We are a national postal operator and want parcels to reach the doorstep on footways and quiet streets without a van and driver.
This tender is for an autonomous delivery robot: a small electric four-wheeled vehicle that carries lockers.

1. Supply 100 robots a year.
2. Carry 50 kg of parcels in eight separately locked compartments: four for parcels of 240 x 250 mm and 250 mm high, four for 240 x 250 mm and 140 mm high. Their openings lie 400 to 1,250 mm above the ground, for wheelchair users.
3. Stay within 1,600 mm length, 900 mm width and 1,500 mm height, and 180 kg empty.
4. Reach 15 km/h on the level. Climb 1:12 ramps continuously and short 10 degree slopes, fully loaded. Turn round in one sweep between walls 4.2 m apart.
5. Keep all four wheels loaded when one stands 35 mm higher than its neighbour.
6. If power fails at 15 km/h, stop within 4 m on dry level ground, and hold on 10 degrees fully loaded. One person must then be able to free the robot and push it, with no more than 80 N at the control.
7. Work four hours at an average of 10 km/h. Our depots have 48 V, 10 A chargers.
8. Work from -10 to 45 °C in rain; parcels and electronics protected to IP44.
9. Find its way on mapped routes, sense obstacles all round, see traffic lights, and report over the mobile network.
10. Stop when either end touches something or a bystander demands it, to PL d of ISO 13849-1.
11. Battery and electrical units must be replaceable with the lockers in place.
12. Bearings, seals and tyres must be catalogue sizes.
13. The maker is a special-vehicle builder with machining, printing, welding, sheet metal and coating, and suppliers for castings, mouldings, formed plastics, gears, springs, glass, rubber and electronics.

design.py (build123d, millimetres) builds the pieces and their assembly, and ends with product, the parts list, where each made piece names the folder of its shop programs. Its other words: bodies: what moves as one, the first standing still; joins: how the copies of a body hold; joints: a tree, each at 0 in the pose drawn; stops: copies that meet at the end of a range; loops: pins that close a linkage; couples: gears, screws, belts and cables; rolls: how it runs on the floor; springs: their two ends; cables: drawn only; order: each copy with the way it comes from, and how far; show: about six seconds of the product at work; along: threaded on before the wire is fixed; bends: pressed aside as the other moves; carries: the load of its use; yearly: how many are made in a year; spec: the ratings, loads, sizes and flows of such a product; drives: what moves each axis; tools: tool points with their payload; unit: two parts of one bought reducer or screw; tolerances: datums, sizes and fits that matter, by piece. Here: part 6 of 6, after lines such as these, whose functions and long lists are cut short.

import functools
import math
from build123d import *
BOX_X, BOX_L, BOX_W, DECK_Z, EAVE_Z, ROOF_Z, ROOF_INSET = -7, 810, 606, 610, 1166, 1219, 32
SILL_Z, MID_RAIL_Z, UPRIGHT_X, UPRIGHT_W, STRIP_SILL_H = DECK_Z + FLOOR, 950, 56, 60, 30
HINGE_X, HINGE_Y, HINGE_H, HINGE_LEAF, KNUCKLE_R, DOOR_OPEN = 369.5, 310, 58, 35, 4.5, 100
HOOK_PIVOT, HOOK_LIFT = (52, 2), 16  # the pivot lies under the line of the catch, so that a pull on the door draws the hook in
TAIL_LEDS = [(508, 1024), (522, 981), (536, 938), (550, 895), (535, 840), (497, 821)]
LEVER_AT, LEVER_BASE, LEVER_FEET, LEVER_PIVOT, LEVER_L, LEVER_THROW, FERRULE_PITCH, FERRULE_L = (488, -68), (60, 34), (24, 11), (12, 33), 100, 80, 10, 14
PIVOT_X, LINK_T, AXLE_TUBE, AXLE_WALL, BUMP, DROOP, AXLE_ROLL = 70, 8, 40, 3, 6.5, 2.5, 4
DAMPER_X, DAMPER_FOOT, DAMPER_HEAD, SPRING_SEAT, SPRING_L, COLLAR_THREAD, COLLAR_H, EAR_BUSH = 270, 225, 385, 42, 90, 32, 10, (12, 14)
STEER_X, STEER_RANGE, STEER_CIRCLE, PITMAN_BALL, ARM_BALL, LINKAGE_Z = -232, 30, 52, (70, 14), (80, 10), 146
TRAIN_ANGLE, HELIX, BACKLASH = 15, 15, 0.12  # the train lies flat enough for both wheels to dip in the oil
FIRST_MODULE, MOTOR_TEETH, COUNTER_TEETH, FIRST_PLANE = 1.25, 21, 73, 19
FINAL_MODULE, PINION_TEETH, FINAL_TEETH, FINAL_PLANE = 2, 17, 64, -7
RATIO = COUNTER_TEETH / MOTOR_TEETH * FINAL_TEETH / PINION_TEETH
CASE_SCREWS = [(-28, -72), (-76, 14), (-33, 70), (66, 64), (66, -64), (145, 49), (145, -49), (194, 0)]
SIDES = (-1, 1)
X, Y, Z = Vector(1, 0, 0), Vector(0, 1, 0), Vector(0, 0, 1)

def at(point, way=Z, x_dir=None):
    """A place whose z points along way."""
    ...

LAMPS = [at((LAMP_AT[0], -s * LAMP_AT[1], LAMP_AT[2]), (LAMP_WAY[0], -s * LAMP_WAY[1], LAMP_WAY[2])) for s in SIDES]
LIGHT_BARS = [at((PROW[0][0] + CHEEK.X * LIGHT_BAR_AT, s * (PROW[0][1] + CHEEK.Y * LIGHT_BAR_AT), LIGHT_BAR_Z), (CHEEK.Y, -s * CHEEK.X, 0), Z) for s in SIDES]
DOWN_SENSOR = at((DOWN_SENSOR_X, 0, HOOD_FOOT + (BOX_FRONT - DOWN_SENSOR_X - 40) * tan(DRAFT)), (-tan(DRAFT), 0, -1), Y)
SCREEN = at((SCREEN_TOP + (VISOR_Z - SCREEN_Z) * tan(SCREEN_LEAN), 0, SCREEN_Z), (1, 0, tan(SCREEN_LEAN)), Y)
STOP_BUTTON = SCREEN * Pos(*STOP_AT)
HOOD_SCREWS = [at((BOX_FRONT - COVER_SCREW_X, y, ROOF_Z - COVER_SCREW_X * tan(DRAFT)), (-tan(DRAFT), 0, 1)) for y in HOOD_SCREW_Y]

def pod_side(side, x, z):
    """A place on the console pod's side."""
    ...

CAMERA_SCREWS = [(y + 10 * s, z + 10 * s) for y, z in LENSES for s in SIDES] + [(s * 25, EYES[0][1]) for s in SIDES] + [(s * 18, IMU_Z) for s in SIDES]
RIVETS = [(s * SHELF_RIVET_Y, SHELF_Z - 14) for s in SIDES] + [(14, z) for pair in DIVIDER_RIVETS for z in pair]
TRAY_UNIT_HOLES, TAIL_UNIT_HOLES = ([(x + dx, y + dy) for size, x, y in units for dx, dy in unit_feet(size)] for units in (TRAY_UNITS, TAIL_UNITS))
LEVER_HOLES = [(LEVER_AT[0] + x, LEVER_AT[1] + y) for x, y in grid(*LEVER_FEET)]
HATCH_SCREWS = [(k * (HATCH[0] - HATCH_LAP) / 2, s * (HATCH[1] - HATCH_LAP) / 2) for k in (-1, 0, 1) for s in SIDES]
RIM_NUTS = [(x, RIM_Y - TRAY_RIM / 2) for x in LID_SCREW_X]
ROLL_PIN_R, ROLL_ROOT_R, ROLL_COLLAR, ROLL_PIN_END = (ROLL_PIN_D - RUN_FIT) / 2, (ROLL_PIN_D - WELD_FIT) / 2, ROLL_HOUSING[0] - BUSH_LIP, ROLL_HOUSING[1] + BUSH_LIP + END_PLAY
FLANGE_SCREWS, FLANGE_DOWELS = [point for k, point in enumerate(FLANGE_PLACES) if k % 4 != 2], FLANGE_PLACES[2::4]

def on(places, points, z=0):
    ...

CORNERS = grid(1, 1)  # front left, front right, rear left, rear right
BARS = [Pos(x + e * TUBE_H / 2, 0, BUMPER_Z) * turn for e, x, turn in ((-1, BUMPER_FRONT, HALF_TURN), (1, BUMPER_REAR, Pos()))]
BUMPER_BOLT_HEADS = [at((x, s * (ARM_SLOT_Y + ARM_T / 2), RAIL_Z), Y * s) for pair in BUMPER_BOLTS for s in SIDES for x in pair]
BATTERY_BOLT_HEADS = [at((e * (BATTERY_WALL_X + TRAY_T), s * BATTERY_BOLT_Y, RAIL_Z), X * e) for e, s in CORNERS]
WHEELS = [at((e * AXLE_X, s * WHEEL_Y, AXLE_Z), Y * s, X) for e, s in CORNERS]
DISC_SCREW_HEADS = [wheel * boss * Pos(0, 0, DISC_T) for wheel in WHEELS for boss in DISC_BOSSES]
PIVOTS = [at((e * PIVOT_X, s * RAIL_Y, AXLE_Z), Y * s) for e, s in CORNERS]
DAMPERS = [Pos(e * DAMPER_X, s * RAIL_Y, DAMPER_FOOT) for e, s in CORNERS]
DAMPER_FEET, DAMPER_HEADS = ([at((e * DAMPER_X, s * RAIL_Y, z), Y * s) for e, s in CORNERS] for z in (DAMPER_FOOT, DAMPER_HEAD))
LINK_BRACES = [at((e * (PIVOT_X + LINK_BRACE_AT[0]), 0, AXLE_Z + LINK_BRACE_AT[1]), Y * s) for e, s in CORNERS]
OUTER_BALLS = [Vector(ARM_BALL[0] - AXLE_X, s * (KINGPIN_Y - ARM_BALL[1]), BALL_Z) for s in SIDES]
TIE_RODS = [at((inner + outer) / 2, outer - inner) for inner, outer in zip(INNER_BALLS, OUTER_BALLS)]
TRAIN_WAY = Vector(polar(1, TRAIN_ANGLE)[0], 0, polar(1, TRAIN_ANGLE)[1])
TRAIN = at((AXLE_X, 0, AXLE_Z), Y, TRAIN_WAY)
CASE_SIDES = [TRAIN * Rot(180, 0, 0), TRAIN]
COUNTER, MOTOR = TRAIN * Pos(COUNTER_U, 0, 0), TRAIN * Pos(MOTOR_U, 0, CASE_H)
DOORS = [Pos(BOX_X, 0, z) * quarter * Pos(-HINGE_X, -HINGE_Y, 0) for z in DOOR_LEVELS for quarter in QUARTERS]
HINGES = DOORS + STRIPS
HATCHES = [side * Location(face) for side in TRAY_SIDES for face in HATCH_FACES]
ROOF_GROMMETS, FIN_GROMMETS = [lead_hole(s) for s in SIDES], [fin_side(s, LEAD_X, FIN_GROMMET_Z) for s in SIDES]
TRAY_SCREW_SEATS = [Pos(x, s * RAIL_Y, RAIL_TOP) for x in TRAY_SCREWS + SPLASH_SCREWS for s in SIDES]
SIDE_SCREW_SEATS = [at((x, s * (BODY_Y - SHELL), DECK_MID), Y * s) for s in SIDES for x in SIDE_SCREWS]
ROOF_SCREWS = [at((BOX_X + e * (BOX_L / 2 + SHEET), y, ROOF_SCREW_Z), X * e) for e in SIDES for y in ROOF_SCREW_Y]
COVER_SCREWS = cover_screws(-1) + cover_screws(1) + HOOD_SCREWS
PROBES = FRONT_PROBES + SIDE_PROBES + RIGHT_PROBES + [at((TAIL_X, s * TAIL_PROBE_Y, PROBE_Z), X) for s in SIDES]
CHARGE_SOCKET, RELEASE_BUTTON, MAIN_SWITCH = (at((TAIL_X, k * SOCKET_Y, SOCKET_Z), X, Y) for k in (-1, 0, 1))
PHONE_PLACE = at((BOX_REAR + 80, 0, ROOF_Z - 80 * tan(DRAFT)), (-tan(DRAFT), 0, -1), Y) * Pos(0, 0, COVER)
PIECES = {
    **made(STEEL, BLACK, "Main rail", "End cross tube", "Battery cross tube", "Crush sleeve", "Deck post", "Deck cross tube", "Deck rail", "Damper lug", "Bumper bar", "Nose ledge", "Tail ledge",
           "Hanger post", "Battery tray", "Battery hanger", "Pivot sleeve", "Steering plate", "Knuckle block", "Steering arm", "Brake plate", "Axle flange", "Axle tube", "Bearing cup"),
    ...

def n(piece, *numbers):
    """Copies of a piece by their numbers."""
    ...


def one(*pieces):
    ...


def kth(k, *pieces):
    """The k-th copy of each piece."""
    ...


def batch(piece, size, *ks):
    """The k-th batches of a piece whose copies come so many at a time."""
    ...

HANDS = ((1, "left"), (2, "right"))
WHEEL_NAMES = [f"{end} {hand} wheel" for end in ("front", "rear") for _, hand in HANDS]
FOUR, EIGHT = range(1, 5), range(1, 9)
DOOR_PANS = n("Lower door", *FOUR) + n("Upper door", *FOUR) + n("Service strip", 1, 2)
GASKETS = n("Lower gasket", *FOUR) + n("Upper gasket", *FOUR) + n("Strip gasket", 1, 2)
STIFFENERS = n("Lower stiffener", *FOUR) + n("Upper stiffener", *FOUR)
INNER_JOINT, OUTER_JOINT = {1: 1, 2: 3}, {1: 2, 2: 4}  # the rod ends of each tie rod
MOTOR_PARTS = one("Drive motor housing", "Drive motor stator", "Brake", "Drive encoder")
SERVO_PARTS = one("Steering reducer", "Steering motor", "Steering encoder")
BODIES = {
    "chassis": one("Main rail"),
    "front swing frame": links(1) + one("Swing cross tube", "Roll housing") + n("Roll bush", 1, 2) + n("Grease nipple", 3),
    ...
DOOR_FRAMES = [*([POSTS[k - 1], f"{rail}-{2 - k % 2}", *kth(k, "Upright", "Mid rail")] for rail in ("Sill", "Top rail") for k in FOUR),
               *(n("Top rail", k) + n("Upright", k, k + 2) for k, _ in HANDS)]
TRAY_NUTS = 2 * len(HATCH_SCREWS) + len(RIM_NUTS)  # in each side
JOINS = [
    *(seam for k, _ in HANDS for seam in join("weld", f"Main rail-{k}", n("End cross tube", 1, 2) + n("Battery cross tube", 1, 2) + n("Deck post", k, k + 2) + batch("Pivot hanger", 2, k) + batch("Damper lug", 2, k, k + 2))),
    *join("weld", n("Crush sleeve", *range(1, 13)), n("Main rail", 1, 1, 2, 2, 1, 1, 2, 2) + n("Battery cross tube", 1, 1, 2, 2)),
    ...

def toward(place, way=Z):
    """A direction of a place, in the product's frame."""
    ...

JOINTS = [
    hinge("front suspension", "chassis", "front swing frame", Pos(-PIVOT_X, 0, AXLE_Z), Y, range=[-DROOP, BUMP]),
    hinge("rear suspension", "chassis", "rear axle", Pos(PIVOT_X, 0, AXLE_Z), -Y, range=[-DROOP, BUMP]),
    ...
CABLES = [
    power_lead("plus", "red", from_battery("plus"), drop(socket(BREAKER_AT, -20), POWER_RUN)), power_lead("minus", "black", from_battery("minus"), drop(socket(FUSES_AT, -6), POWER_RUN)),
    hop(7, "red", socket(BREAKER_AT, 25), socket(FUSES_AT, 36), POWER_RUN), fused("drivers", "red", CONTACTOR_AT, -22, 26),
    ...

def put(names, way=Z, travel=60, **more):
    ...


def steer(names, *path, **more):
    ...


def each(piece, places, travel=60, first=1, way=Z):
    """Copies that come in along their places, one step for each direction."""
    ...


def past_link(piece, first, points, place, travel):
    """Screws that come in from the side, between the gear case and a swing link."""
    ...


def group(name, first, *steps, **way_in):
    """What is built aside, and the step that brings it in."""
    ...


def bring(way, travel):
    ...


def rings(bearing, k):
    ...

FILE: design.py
def frame_steps():
    return [{"put": n("Main rail", 1, 2)}, put(n("End cross tube", 1, 2) + n("Battery cross tube", 1, 2)), *each("Crush sleeve", BUMPER_BOLT_HEADS + BATTERY_BOLT_HEADS, 40),
            put(n("Deck post", *FOUR)), put(n("Deck cross tube", 1, 2, 3)), *(put(f"Deck rail-{k}", Y * s) for k, s in zip((1, 2), SIDES)), put(n("Hanger post", *FOUR), -Z),
            put(n("Pivot hanger", *FOUR) + n("Damper lug", *EIGHT), -Z), *each("Battery tray nut", BATTERY_BOLT_HEADS, 20, way=-Z), *each("Frame nut", TRAY_SCREW_SEATS + SIDE_SCREW_SEATS, 20)]


def bush_steps(k):
    """What goes into a link once its axle is welded and coated."""
    out = Y * SIDES[(k - 1) % 2]
    return [put(kth(k, "Pivot bush", "Pivot bush core"), out, 40), put(f"Damper bush-{k}", out, 20), put(f"Damper sleeve-{k}", out, 20)]


def damper_steps(k):
    out = Y * SIDES[(k - 1) % 2]
    return [*group(f"damper {k}", kth(k, "Damper body", "Damper rod"), put(f"Coil spring-{k}", -Z, 150), put(f"Spring collar-{k}", -Z, 60), put(f"Spring collar-{k + 4}", -Z, 60), **bring(Z, 60)),
            put(f"Damper foot bolt-{k}", out, 40), put(f"Damper foot nut-{k}", -out, 20)]


def knuckle_steps(k):
    out, inner, outer = Y * SIDES[k - 1], INNER_JOINT[k], OUTER_JOINT[k]
    tie = TIE_RODS[k - 1].z_axis.direction
    return [
        *group(f"knuckle {k}", f"Knuckle block-{k}", put(f"Spindle-{k}", out), put(f"Brake plate-{k}", out, 90), put(f"Steering arm-{k}", X), put(f"Grease nipple-{k}", -X, 20),
               put(f"Kingpin bush-{k}", Z, 30), put(f"Kingpin bush-{k + 2}", -Z, 30), put(kth(k, "Wheel brake", "Wheel brake disc"), out, 90), put(batch("Brake screw", 4, k), -out, 30),
               put(kth(k, "Thrust bearing lower race", "Thrust bearing upper race"), Z, 20), **bring(out, 70)),
        put(f"Kingpin-{k}", Z, 125), put(f"Kingpin washer-{k}", -Z, 30), put(f"Kingpin nut-{k}", -Z, 30),
        *group(f"front hub {k}", f"Front hub-{k}", put(rings("Hub bearing", k), -out, 20), put(f"Hub spacer-{k}", out), put(rings("Hub bearing", k + 2), out, 20),
               put(batch("Wheel stud", 4, k), -out, 40), **bring(out, 80)),
        put(f"Hub washer-{k}", out, 30), put(f"Hub nut-{k}", out, 30),
        *group(f"tie rod {k}", f"Tie rod-{k}", put(f"Jam nut-{inner}", -tie, 20), put(f"Jam nut-{outer}", tie, 20),
               put(kth(inner, "Rod end", "Rod end ball"), -tie, 40), put(kth(outer, "Rod end", "Rod end ball"), tie, 40), **bring(-Z, 50)),
        put(n("Rod end bolt", inner, outer), -Z, 30)]


def brace_steps(k):
    return [put(f"Link brace-{k}", -Z), *each("Brace bolt", LINK_BRACES[2 * k - 2:2 * k], 40, 2 * k - 1)]


def front_axle_steps():
    beam = group("front beam", "Front beam-1", put("Roll pin-1", -X), put("Steering plate-1", X), put("Yoke-1", -Y), put("Yoke-2", Y), path=[[ROLL_PIN_END - ROLL_COLLAR + 1, 0, 0], [0, 0, -120]])
    return group(
        "front axle", "Swing cross tube-1", put("Roll housing-1", -X), put("Front swing link-1", -Y), put("Front swing link-2", Y), put("Pivot sleeve-1", -Y, 40), put("Pivot sleeve-2", Y, 40),
        *bush_steps(1), *bush_steps(2), put("Roll bush-1", X, 20), put("Roll bush-2", -X, 20), put("Grease nipple-3", -Y, 20), *beam, put("Roll washer-1", -X, 20), put("Roll screw-1", -X, 30), *brace_steps(1),
        put(SERVO_PARTS + one("Steering shaft"), Z, 60), put(n("Reducer screw", *FOUR), -Z, 30), put("Steering key-1", X, 20),
        *group("pitman arm", "Pitman arm-1", put("Pitman hub-1", Z, 30), **bring(-Z, 40)),
        put("Pitman washer-1", -Z, 20), put("Pitman screw-1", -Z, 20), *knuckle_steps(1), *knuckle_steps(2), *damper_steps(1), *damper_steps(2), **bring(-Z, 320))


def half_axle_steps(k):
    """One axle tube with its link, under its half of the gear case."""
    out, case = Y * SIDES[k - 1], ("Left gear case-1", "Right gear case-1")[k - 1]
    return [f"Axle tube-{k}", put(f"Swing link-{k}", -out, 90), put(f"Axle flange-{k}", -out, 30), put(f"Bearing cup-{k}", out, 30), put(f"Pivot sleeve-{k + 2}", out, 40), *bush_steps(k + 2),
            put(f"Shaft seal-{k}", -out, 20), put(case, -out, 30), *past_link("Flange screw", len(FLANGE_SCREWS) * (k - 1) + 1, FLANGE_SCREWS, CASE_SIDES[k - 1], 30),
            put(batch("Flange dowel", 2, k), -out, 70)]


def half_shaft_steps(k):
    out = Y * SIDES[k - 1]
    return [*group(f"half shaft {k}", f"Half shaft-{k}", put(rings("Wheel bearing", k), out, 100), **bring(out, 280)),
            put(f"Bearing retainer-{k}", out, 80), put(batch("Retainer screw", 3, k), out, 80), put(f"Hub key-{k}", X, 20),
            *group(f"rear hub {k}", f"Rear hub-{k}", put(batch("Wheel stud", 4, k + 2), -out, 40), **bring(out, 80)),
            put(f"Hub washer-{k + 2}", out, 30), put(f"Hub nut-{k + 2}", out, 30)]


def rear_axle_steps():
    # Case halves and cups are warmed first, so that the bearings' outer rings slide in with no load on the balls
    countershaft = group("countershaft", "Countershaft-1", put("Gear key-1", TRAIN_WAY, 20), put("Counter gear-1", Y, 50), put("Gear spacer-1", Y, 30),
                         put(rings("Countershaft bearing", 1), -Y, 20), put(rings("Countershaft bearing", 2), Y, 20), **bring(TRAIN_WAY, 60))
    gears = group("gears", one("Differential") + n("Side gear", 1, 2), put("Final gear-1", Y, 70), put(batch("Gear screw", 6, 1), Y, 70),
                  put(rings("Differential bearing", 1), -Y, 20), put(rings("Differential bearing", 2), Y, 20), *countershaft, **bring(Y, 70))
    lead = round(math.pi * FIRST_MODULE * MOTOR_TEETH / math.sin(math.radians(HELIX)), 1)
    motor = group("drive motor", MOTOR_PARTS + one("Drive motor rotor", "Brake disc"), put("Pinion key-1", TRAIN_WAY, 20), put("Motor pinion-1", -Y, 30),
                  put("Pinion washer-1", -Y, 20), put("Pinion screw-1", -Y, 20), **bring(Y, 45), lead=lead, at=list(MOTOR.position))
    return group(
        "rear axle", *half_axle_steps(1), put(one("Breather", "Drain plug", "Level plug"), -Y, 20), put(n("Case dowel", 1, 2), Y, 20), *gears, *group("right half axle", *half_axle_steps(2), **bring(Y, 70)),
        *past_link("Case screw", 1, CASE_SCREWS, TRAIN, -62), *brace_steps(2), *motor, put(n("Motor screw", *FOUR), Y, 30), *half_shaft_steps(1), *half_shaft_steps(2),
        *damper_steps(3), *damper_steps(4), **bring(-Z, 320))


def suspension_bolts():
    return [put(n("Shim", *EIGHT), -Z), *each("Pivot bolt", PIVOTS), *each("Pivot nut", PIVOTS, 20, way=-Z), *each("Damper head bolt", DAMPER_HEADS), *each("Damper head nut", DAMPER_HEADS, 20, way=-Z)]


def bumper_steps(k, arm, ledges):
    out = X * SIDES[k - 1]
    return group(f"bumper {k}", f"Bumper bar-{k}", put(n(arm, 1, 2), -out), put(ledges), put(batch("Fender stay", 2, k)),
                 put(f"Safety edge-{k}", out), put(batch("Edge screw", 4, k), -out), put(f"Lead grommet-{k}", -Z, 20),
                 *each("Bar cap", [BARS[k - 1] * at((0, 0, 0), Y * s) for s in SIDES], 20, 2 * k - 1), path=[[0, 0, -45], list(out * 160)])  # up over the rails' round corners


def tray_side_steps(k):
    nuts = batch("Tray nut", TRAY_NUTS, k)
    return group(f"tray side {k}", f"Tray side-{k}", put(nuts[:-len(RIM_NUTS)], -Y * SIDES[k - 1], 10), put(nuts[-len(RIM_NUTS):], -Z, 10), **bring(Y * SIDES[k - 1], 60))


def electrics_steps():
    battery = group("battery", "Battery tray-1", put(n("Battery hanger", 1, 2)), put("Battery side-1", -Y), put("Battery side-2", Y), put("Battery-1", Z, 330),
                    put(n("Battery screw", *FOUR), -Z, 20), **bring(-Z, 330))
    units = one("Computer", "Drive controller", "Steering driver", "Contactor", "Safety relay", "Precharge resistor") + n("Converter", 1, 2)
    screws = batch("Unit screw", len(TRAY_UNIT_HOLES + TAIL_UNIT_HOLES + LEVER_HOLES), 1)
    seals = [put(one("Battery grommet", "Steering grommet", "Drive grommet") + n("Lead grommet", 4, 5), -Z, 20), put("Front grommet-1", -X, 20), put(one("Rear grommet", "Power grommet"), X, 20),
             *each("Hatch gasket", HATCHES, 20)]
    fans = [steer(n("Fan", 1, 2), X * 30, Z * 130), put(n("Fan filter", 1, 2), -X, 20), put(batch("Fan screw", 8, 1), -X, 20)]
    tray = group("tray", "Electronics tray-1", put(n("Filter nut", *EIGHT), -X, 10), *tray_side_steps(1), *tray_side_steps(2), *seals, *fans, put(units, Z, 130), put(screws[:len(TRAY_UNIT_HOLES)], -Z, 20),
                 put(batch("Board spacer", 4, 2), Z, 130), put(batch("Spacer screw", 4, 2), -Z, 20), put("Vehicle board-1", Z, 130), put(batch("Board screw", 4, 2), Z, 130), path=[[4, 0, 5], [0, -650, 0]])
    splash = group("splash plate", "Splash plate-1", put(one("Breaker", "Fuse box")), put(one("Release lever base", "Release lever")), put(screws[len(TRAY_UNIT_HOLES):], -Z, 20),
                   path=[[0, 0, FERRULE_L + 1], [250, 0, 0]])
    lid = group("tray lid", "Tray lid-1", put("Lid gasket-1", -Z, 20), path=[[0, 0, 9], [0, -650, 0]])
    return [*battery, put(n("Shim", 9, 10, 11, 12), Z, 60), *each("Battery tray bolt", BATTERY_BOLT_HEADS, 55), *tray, *splash, put(n("Tray screw", *EIGHT), Z, 200),
            put(n("Fan filter", 3, 4), X, 20), put(batch("Fan screw", 8, 2), X, 20), *lid, put(n("Lid screw", *EIGHT), Z, 70),
            *(steer(batch("Tray hatch", 2, k), Y * s * 8, Z * -2, Y * s * 60) for k, s in enumerate(SIDES, 1)), *each("Hatch screw", on(HATCHES, HATCH_SCREWS), 20)]


def side_frame_steps(k):
    out = Y * SIDES[k - 1]
    return group(f"side frame {k}", f"Sill-{k}", put(kth(k, "Corner post A", "Corner post B"), out), put(n("Upright", k, k + 2), out), put(n("Mid rail", k, k + 2) + n("Strip sill", k), out),
                 put(f"Top rail-{k}", out), **bring(out, 60))


def bay_steps(k):
    return [*(put(f"{part}-{k}", Z, 600) for part in ("Lower divider", "Shelf", "Upper divider")), put(batch("Rivet", 2 * len(RIVETS), k), X * SIDES[k - 1], 10)]


def door_steps(k):
    """A door with its latch, or a service strip, screwed on from inside while the locker is still open at the top."""
    out, inward = (Vector(toward(HINGES[k - 1], Y * s)) for s in SIDES)
    from_inside = lambda names: steer(names, inward * 40, Z * 620)
    if k <= len(DOORS):
        fittings, catch = [put(f"Striker stud-{k}", out, 20), put(STIFFENERS[k - 1], inward, 20), put(f"Striker-{k}", inward, 20)], []
        latch = [put(kth(k, "Latch", "Latch hook"), Z, 620), steer(batch("Latch screw", 2, k), toward(HINGES[k - 1], X * -40), out * 120)]
        way_in = {**bring(out, 70), "aside": {f"Latch hook-{k}": toward(HINGES[k - 1], Z * 3)}}
    else:
        strip, latch, way_in = k - len(DOORS), [], bring(out, 70)
        fittings = [put(f"Finger pull-{strip}", out, 20), put(f"Pull screw-{strip}", inward, 20), put(kth(strip, "Key lock", "Key lock plug"), out, 50), put(f"Key lock nut-{strip}", inward, 40)]
        catch = [from_inside(n("Lock cam", strip)), from_inside(n("Cam screw", strip))]
    return [*latch, *group(f"door {k}", DOOR_PANS[k - 1], put(batch("Hinge stud", 2, k), out, 20), put(f"Door brace-{k}", inward, 20), put(kth(k, "Hinge fixed leaf", "Hinge moving leaf"), inward, 20),
                   put(batch("Hinge nut", 2, k), inward, 20), *fittings, put(GASKETS[k - 1], inward, 50), put(f"Hinge pad-{k}", inward, 20), **way_in), from_inside(batch("Hinge screw", 2, k)), *catch]


def locker_steps():
    cover_nuts = lambda k: each("Cover nut", COVER_SCREWS[8 * k - 8:8 * k], 10, 8 * k - 7, -Z)
    weldment = [*side_frame_steps(1), *side_frame_steps(2), put(n("Centre wall", 1, 2), Z, 600),
                *group("front wall", "Front wall-1", *cover_nuts(1), *each("Cover nut", HOOD_SCREWS, 10, 17, -Z), put(n("Mast stud", *FOUR), X, 15), **bring(-X, 60)),
                *group("rear wall", "Rear wall-1", *cover_nuts(2), **bring(X, 60))]
    lock_board = [*group("lock board", "Lock board-1", put(batch("Board spacer", 4, 1), X, 20), put(batch("Board screw", 4, 1), -X, 20), **bring(Z, 380)),
                  steer(batch("Spacer screw", 4, 1), X * 40, Z * 380)]
    lower, upper = ([step for k in doors for step in door_steps(k)] for doors in (FOUR, range(5, len(HINGES) + 1)))
    radios = [put(one("Router", "Satellite receiver") + n("Antenna grommet", 1, 2), X), steer(n("Radio screw", *FOUR), X * -40, Z * 220)]
    roof = group("roof", "Roof-1", *each("Roof nut", ROOF_SCREWS, 10, way=-Z), *each("Antenna grommet", ROOF_GROMMETS, 15, 3), put(one("Left fin", "Right fin")), put(n("Fin screw", *FOUR), -Z, 20),
                 *each("Antenna grommet", FIN_GROMMETS, 15, 5), put(n("Fin insert", 1, 2), Z, 20), put(n("Antenna stud", 1, 2), Z, 30), put(n("Antenna", 1, 2), Z, 30), **bring(Z, 80))
    return group("locker", "Locker floor-1", put(n("Floor nut", *FOUR), Z, 20), *weldment, put("Lead grommet-3", -Z, 20), *lock_board, *lower, *bay_steps(1), *bay_steps(2), *upper, *radios,
                 *roof, *each("Roof screw", ROOF_SCREWS, 20), **bring(Z, 80))


def mast_steps():
    lidar = [put("Lidar shelf-1", -X), put(n("Lidar shelf screw", 1, 2), -X, 20), put("Lidar dowel-1", Z, 20), put(one("Lidar base", "Lidar window", "Lidar cap", "Lidar rotor")), put("Lidar screw-1", -Z, 20),
             put("Lidar seal-1", Z, 90)]
    return [*group("mast", "Sensor mast-1", put(n("Lidar shelf nut", 1, 2), X, 10), *lidar, put(n("Camera", 1, 2, 3) + one("Stereo camera", "Inertial unit"), -X),
                   put(batch("Camera screw", len(CAMERA_SCREWS), 1), X, 20), **bring(-X, 60)), put(n("Mast nut", *FOUR), -X, 20)]


def through_panel(names, nut_name, place):
    return [put(names, toward(place), 50), put(nut_name, toward(place, -Z), 45)]


def probe_steps(k):
    """The k-th pair of probes."""
    pair = PROBES[2 * k - 2:2 * k]
    return [*each("Ultrasonic probe", pair, 30, 2 * k - 1), *each("Probe nut", pair, 30, 2 * k - 1, -Z)]


def shell_steps():
    lamps = [step for k, _ in HANDS for step in through_panel(kth(k, "Headlamp", "Headlamp projector", "Headlamp lens"), f"Headlamp nut-{k}", LAMPS[k - 1])]
    nose = group("nose", "Nose-1", put(one("Nose cleat", "Bonnet cleat"), X), put("Cover plug-3", X), *lamps, path=[[0, 0, 45], [-220, 0, 0]])
    tail = group("tail", "Tail-1", put(n("Cleat", 5, 6, 7, 8) + n("Cover plug", 4), -X), put(one("Tail flap frame", "Tail flap"), X, 30), *through_panel("Charge socket-1", "Panel nut-3", CHARGE_SOCKET),
                 *through_panel("Main switch-1", "Panel nut-4", MAIN_SWITCH), *through_panel("Brake release button-1", "Panel nut-5", RELEASE_BUTTON), *probe_steps(4), path=[[0, 0, 75], [150, 0, 0]])
    hood = group("hood", "Hood-1", put(one("Sensor window", "Cover plug"), X), put("Camera visor-1", -X), put("Visor camera-1", -X, 40), *each("Light bar lens", LIGHT_BARS, 20),
                 *each("Light bar", LIGHT_BARS, 20, way=-Z), *through_panel("Ground sensor-1", "Panel nut-1", DOWN_SENSOR), *probe_steps(1), path=[[0, 0, 80], [-260, 0, 0]])
    pod_sides = [pod_side(s, *TAIL_LEDS[0]) for s in SIDES]
    console = group("console", "Console-1", put("Touch screen-1", toward(SCREEN), 60), put(n("Screen screw", *FOUR), toward(SCREEN, -Z), 20), *each("Tail lamp lens", pod_sides, 20), *each("Tail lamp", pod_sides, 20, way=-Z),
                    put(["Speaker-1", "Cover plug-2"], -X, 30), put("Router antenna-1", toward(PHONE_PLACE), 20),
                    *through_panel(one("Emergency stop button", "Emergency stop head"), "Panel nut-2", STOP_BUTTON), path=[[0, 0, 60], [220, 0, 0]])
    sides = [step for k, hand in HANDS for step in (
        *group(f"{hand} side", f"{hand.title()} side-1", put([*batch("Cleat", 2, k), f"{hand.title()} fender cleat-1", f"Corner cleat-{k}", f"Cover plug-{k + 4}"], -Y * SIDES[k - 1]),
               *probe_steps(k + 1), **bring(Y * SIDES[k - 1], 120)),
        *(put(batch(part, 4, k), Y * SIDES[k - 1], 20) for part in ("Side washer", "Side screw")))]
    return [*nose, *tail, steer(n("Cleat screw", 5, 6), Z * -70, X * -60, Z * -300), put(n("Cleat screw", *range(7, 13)), -Z, 380), *hood, *console, *each("Cover screw", COVER_SCREWS, 20), *sides,
            put(n("Cleat screw", *FOUR, *range(13, 17)), -Z, 400)]


def wheel_steps(k):
    out = toward(WHEELS[k - 1])
    return [put(kth(k, "Rim", "Tyre"), out, 120), put(batch("Wheel nut", 4, k), out, 40), put(f"Wheel disc-{k}", out, 30),
            *each("Disc screw", DISC_SCREW_HEADS[2 * k - 2:2 * k], 20, 2 * k - 1)]


# The work stands on trestles until its wheels go on. Weldments are coated before anything else is fitted, and the harness goes in before the covers; neither is a step
ORDER = [
    *frame_steps(), *front_axle_steps(), *rear_axle_steps(), *suspension_bolts(), *electrics_steps(),
    *bumper_steps(1, "Front bumper arm", n("Nose ledge", 1, 2)), *bumper_steps(2, "Rear bumper arm", "Tail ledge-1"),
    *(steer(batch("Shim", 2, 6 + k), Z * -90, Y * s * -50, X * e * 400) for k, (e, s) in enumerate(CORNERS, 1)), *each("Bumper bolt", BUMPER_BOLT_HEADS),
    *(steer(batch("Bumper nut", 2, k), Y * s * -20, Z * -90, X * e * 400) for k, (e, s) in enumerate(CORNERS, 1)),
    *locker_steps(), *(steer(n("Locker bolt", k, k + 2), Z * -55, Y * s * 300) for k, s in zip((1, 2), SIDES)),
    *mast_steps(), *shell_steps(), *(step for k in FOUR for step in wheel_steps(k)),
]

product = {
    "name": "Parcel locker delivery robot",
    "yearly": 100,
    "pieces": PIECES,
    "bodies": BODIES,
    "joins": JOINS,
    "joints": JOINTS,
    "loops": [*({"between": [f"damper rod {k}", "chassis"], "at": list(DAMPER_HEADS[k - 1].position), "axis": list(Y)} for k in FOUR),
              *({"between": [f"{hand} tie rod", f"{hand} knuckle"], "at": list(OUTER_BALLS[k - 1]), "axis": list(Z)} for k, hand in HANDS)],
    "couples": [{"follows": "countershaft", "drive": "drive", "ratio": -FINAL_TEETH / PINION_TEETH, "between": one("Countershaft", "Final gear")},
                {"follows": "drive rotor", "drive": "countershaft", "ratio": -COUNTER_TEETH / MOTOR_TEETH, "between": one("Motor pinion", "Counter gear")},
                # True on a straight road; in a bend the differential lets one wheel gain what the other loses
                *({"follows": f"rear {hand} wheel", "drive": "drive", "ratio": 1, "between": [f"Side gear-{k}", "Differential-1"], "unit": True} for k, hand in HANDS)],
    "stops": [*({"joint": f"{end} suspension", "at": angle, "between": kth(k, "Damper rod", "Damper body")} for end, k in (("front", 1), ("rear", 3)) for angle in (-DROOP, BUMP)),
              *({"joint": "front roll", "at": -s * AXLE_ROLL, "between": ["Front beam-1", f"Front swing link-{k}"]} for k, s in enumerate(SIDES, 1)),
              *({"joint": name, "at": DOOR_OPEN, "between": kth(k, "Hinge moving leaf", "Hinge fixed leaf")}
                for k, name in enumerate([f"door {k}" for k in EIGHT] + [f"{hand} strip" for _, hand in HANDS], 1))],
    "bends": [[gasket, bar] for gasket, frame in zip(GASKETS, DOOR_FRAMES) for bar in frame],
    "springs": [{"copy": f"Coil spring-{k}", "from": [f"damper {k}", list(DAMPERS[k - 1].position + Z * SPRING_SEAT)],
                 "to": [f"damper rod {k}", list(DAMPERS[k - 1].position + Z * (SPRING_SEAT + SPRING_L))]} for k in FOUR],
    "rolls": {"along": list(-X), "wheels": [[name, f"Tyre-{k}"] for k, name in enumerate(WHEEL_NAMES, 1)], "driven_by": "rear left wheel"},  # both rear wheels drive
    "drives": [{"joint": "drive", "by": one("Drive motor stator", "Drive motor rotor"), "rated": 40, "peak": 80, "speed": round(3000 * 6 / RATIO), "brake": True},
               {"joint": "steering", "by": one("Steering reducer", "Steering shaft"), "rated": 14, "peak": 42, "speed": 60},  # the driver's limit; the servo can do 360
               {"joint": "lidar", "by": one("Lidar base", "Lidar rotor"), "rated": 0.02, "peak": 0.05, "speed": 3600},
               *({"joint": f"latch {k}", "by": kth(k, "Latch", "Latch hook"), "rated": 0.15, "peak": 0.2, "speed": 300} for k in EIGHT)],  # a solenoid lifts the hook, and a spring drops it
    "tools": [{"on": "Locker floor-1", "at": [BOX_X, 0, SILL_Z], "payload_kg": 50}],
    "carries": [{"on": one("Locker floor"), "newtons": 300}, {"on": n("Shelf", 1, 2), "newtons": 200}],
    # Each half's and flange's program reams its own dowel holes; the reamer passes through both pieces, by hand, when they are first bolted up
    "tolerances": {"together": [["Left gear case", "Right gear case"], ["Left gear case", "Axle flange"], ["Right gear case", "Axle flange"]]},
    "cables": CABLES,
    "order": ORDER,
    "show": [{"move": {"drive": 200, "lidar": 720}, "seconds": 1.2},
             {"move": {"drive": 300, "steering": STEER_RANGE, "lidar": 1080}, "seconds": 0.7},
             {"move": {"drive": 400, "steering": -STEER_RANGE, "lidar": 1440}, "seconds": 0.9},
             {"move": {"drive": 450, "steering": 0, "front suspension": 3, "front roll": 2, "rear suspension": 3, "lidar": 1800}, "seconds": 0.6},
             {"move": {"front suspension": 0, "front roll": 0, "rear suspension": 0, "latch 1": HOOK_LIFT, "latch 7": HOOK_LIFT}, "seconds": 0.4},
             {"move": {"door 1": DOOR_OPEN, "door 7": DOOR_OPEN}, "seconds": 1.2},
             {"move": {"door 1": 0, "door 7": 0}, "seconds": 1},
             {"move": {"latch 1": 0, "latch 7": 0}, "seconds": 0.2}],
    # IP44 holds for the locker and the electronics box; motors, brakes and battery stand in the weather and are sealed themselves.
    "spec": {"grams": 140000, "size": [1410, 805, 1350], "volts": 48, "watts": 1400, "ip": 44, "run_hours": 4, "use": "vehicle, outdoor", "celsius": [-10, 45]},
}
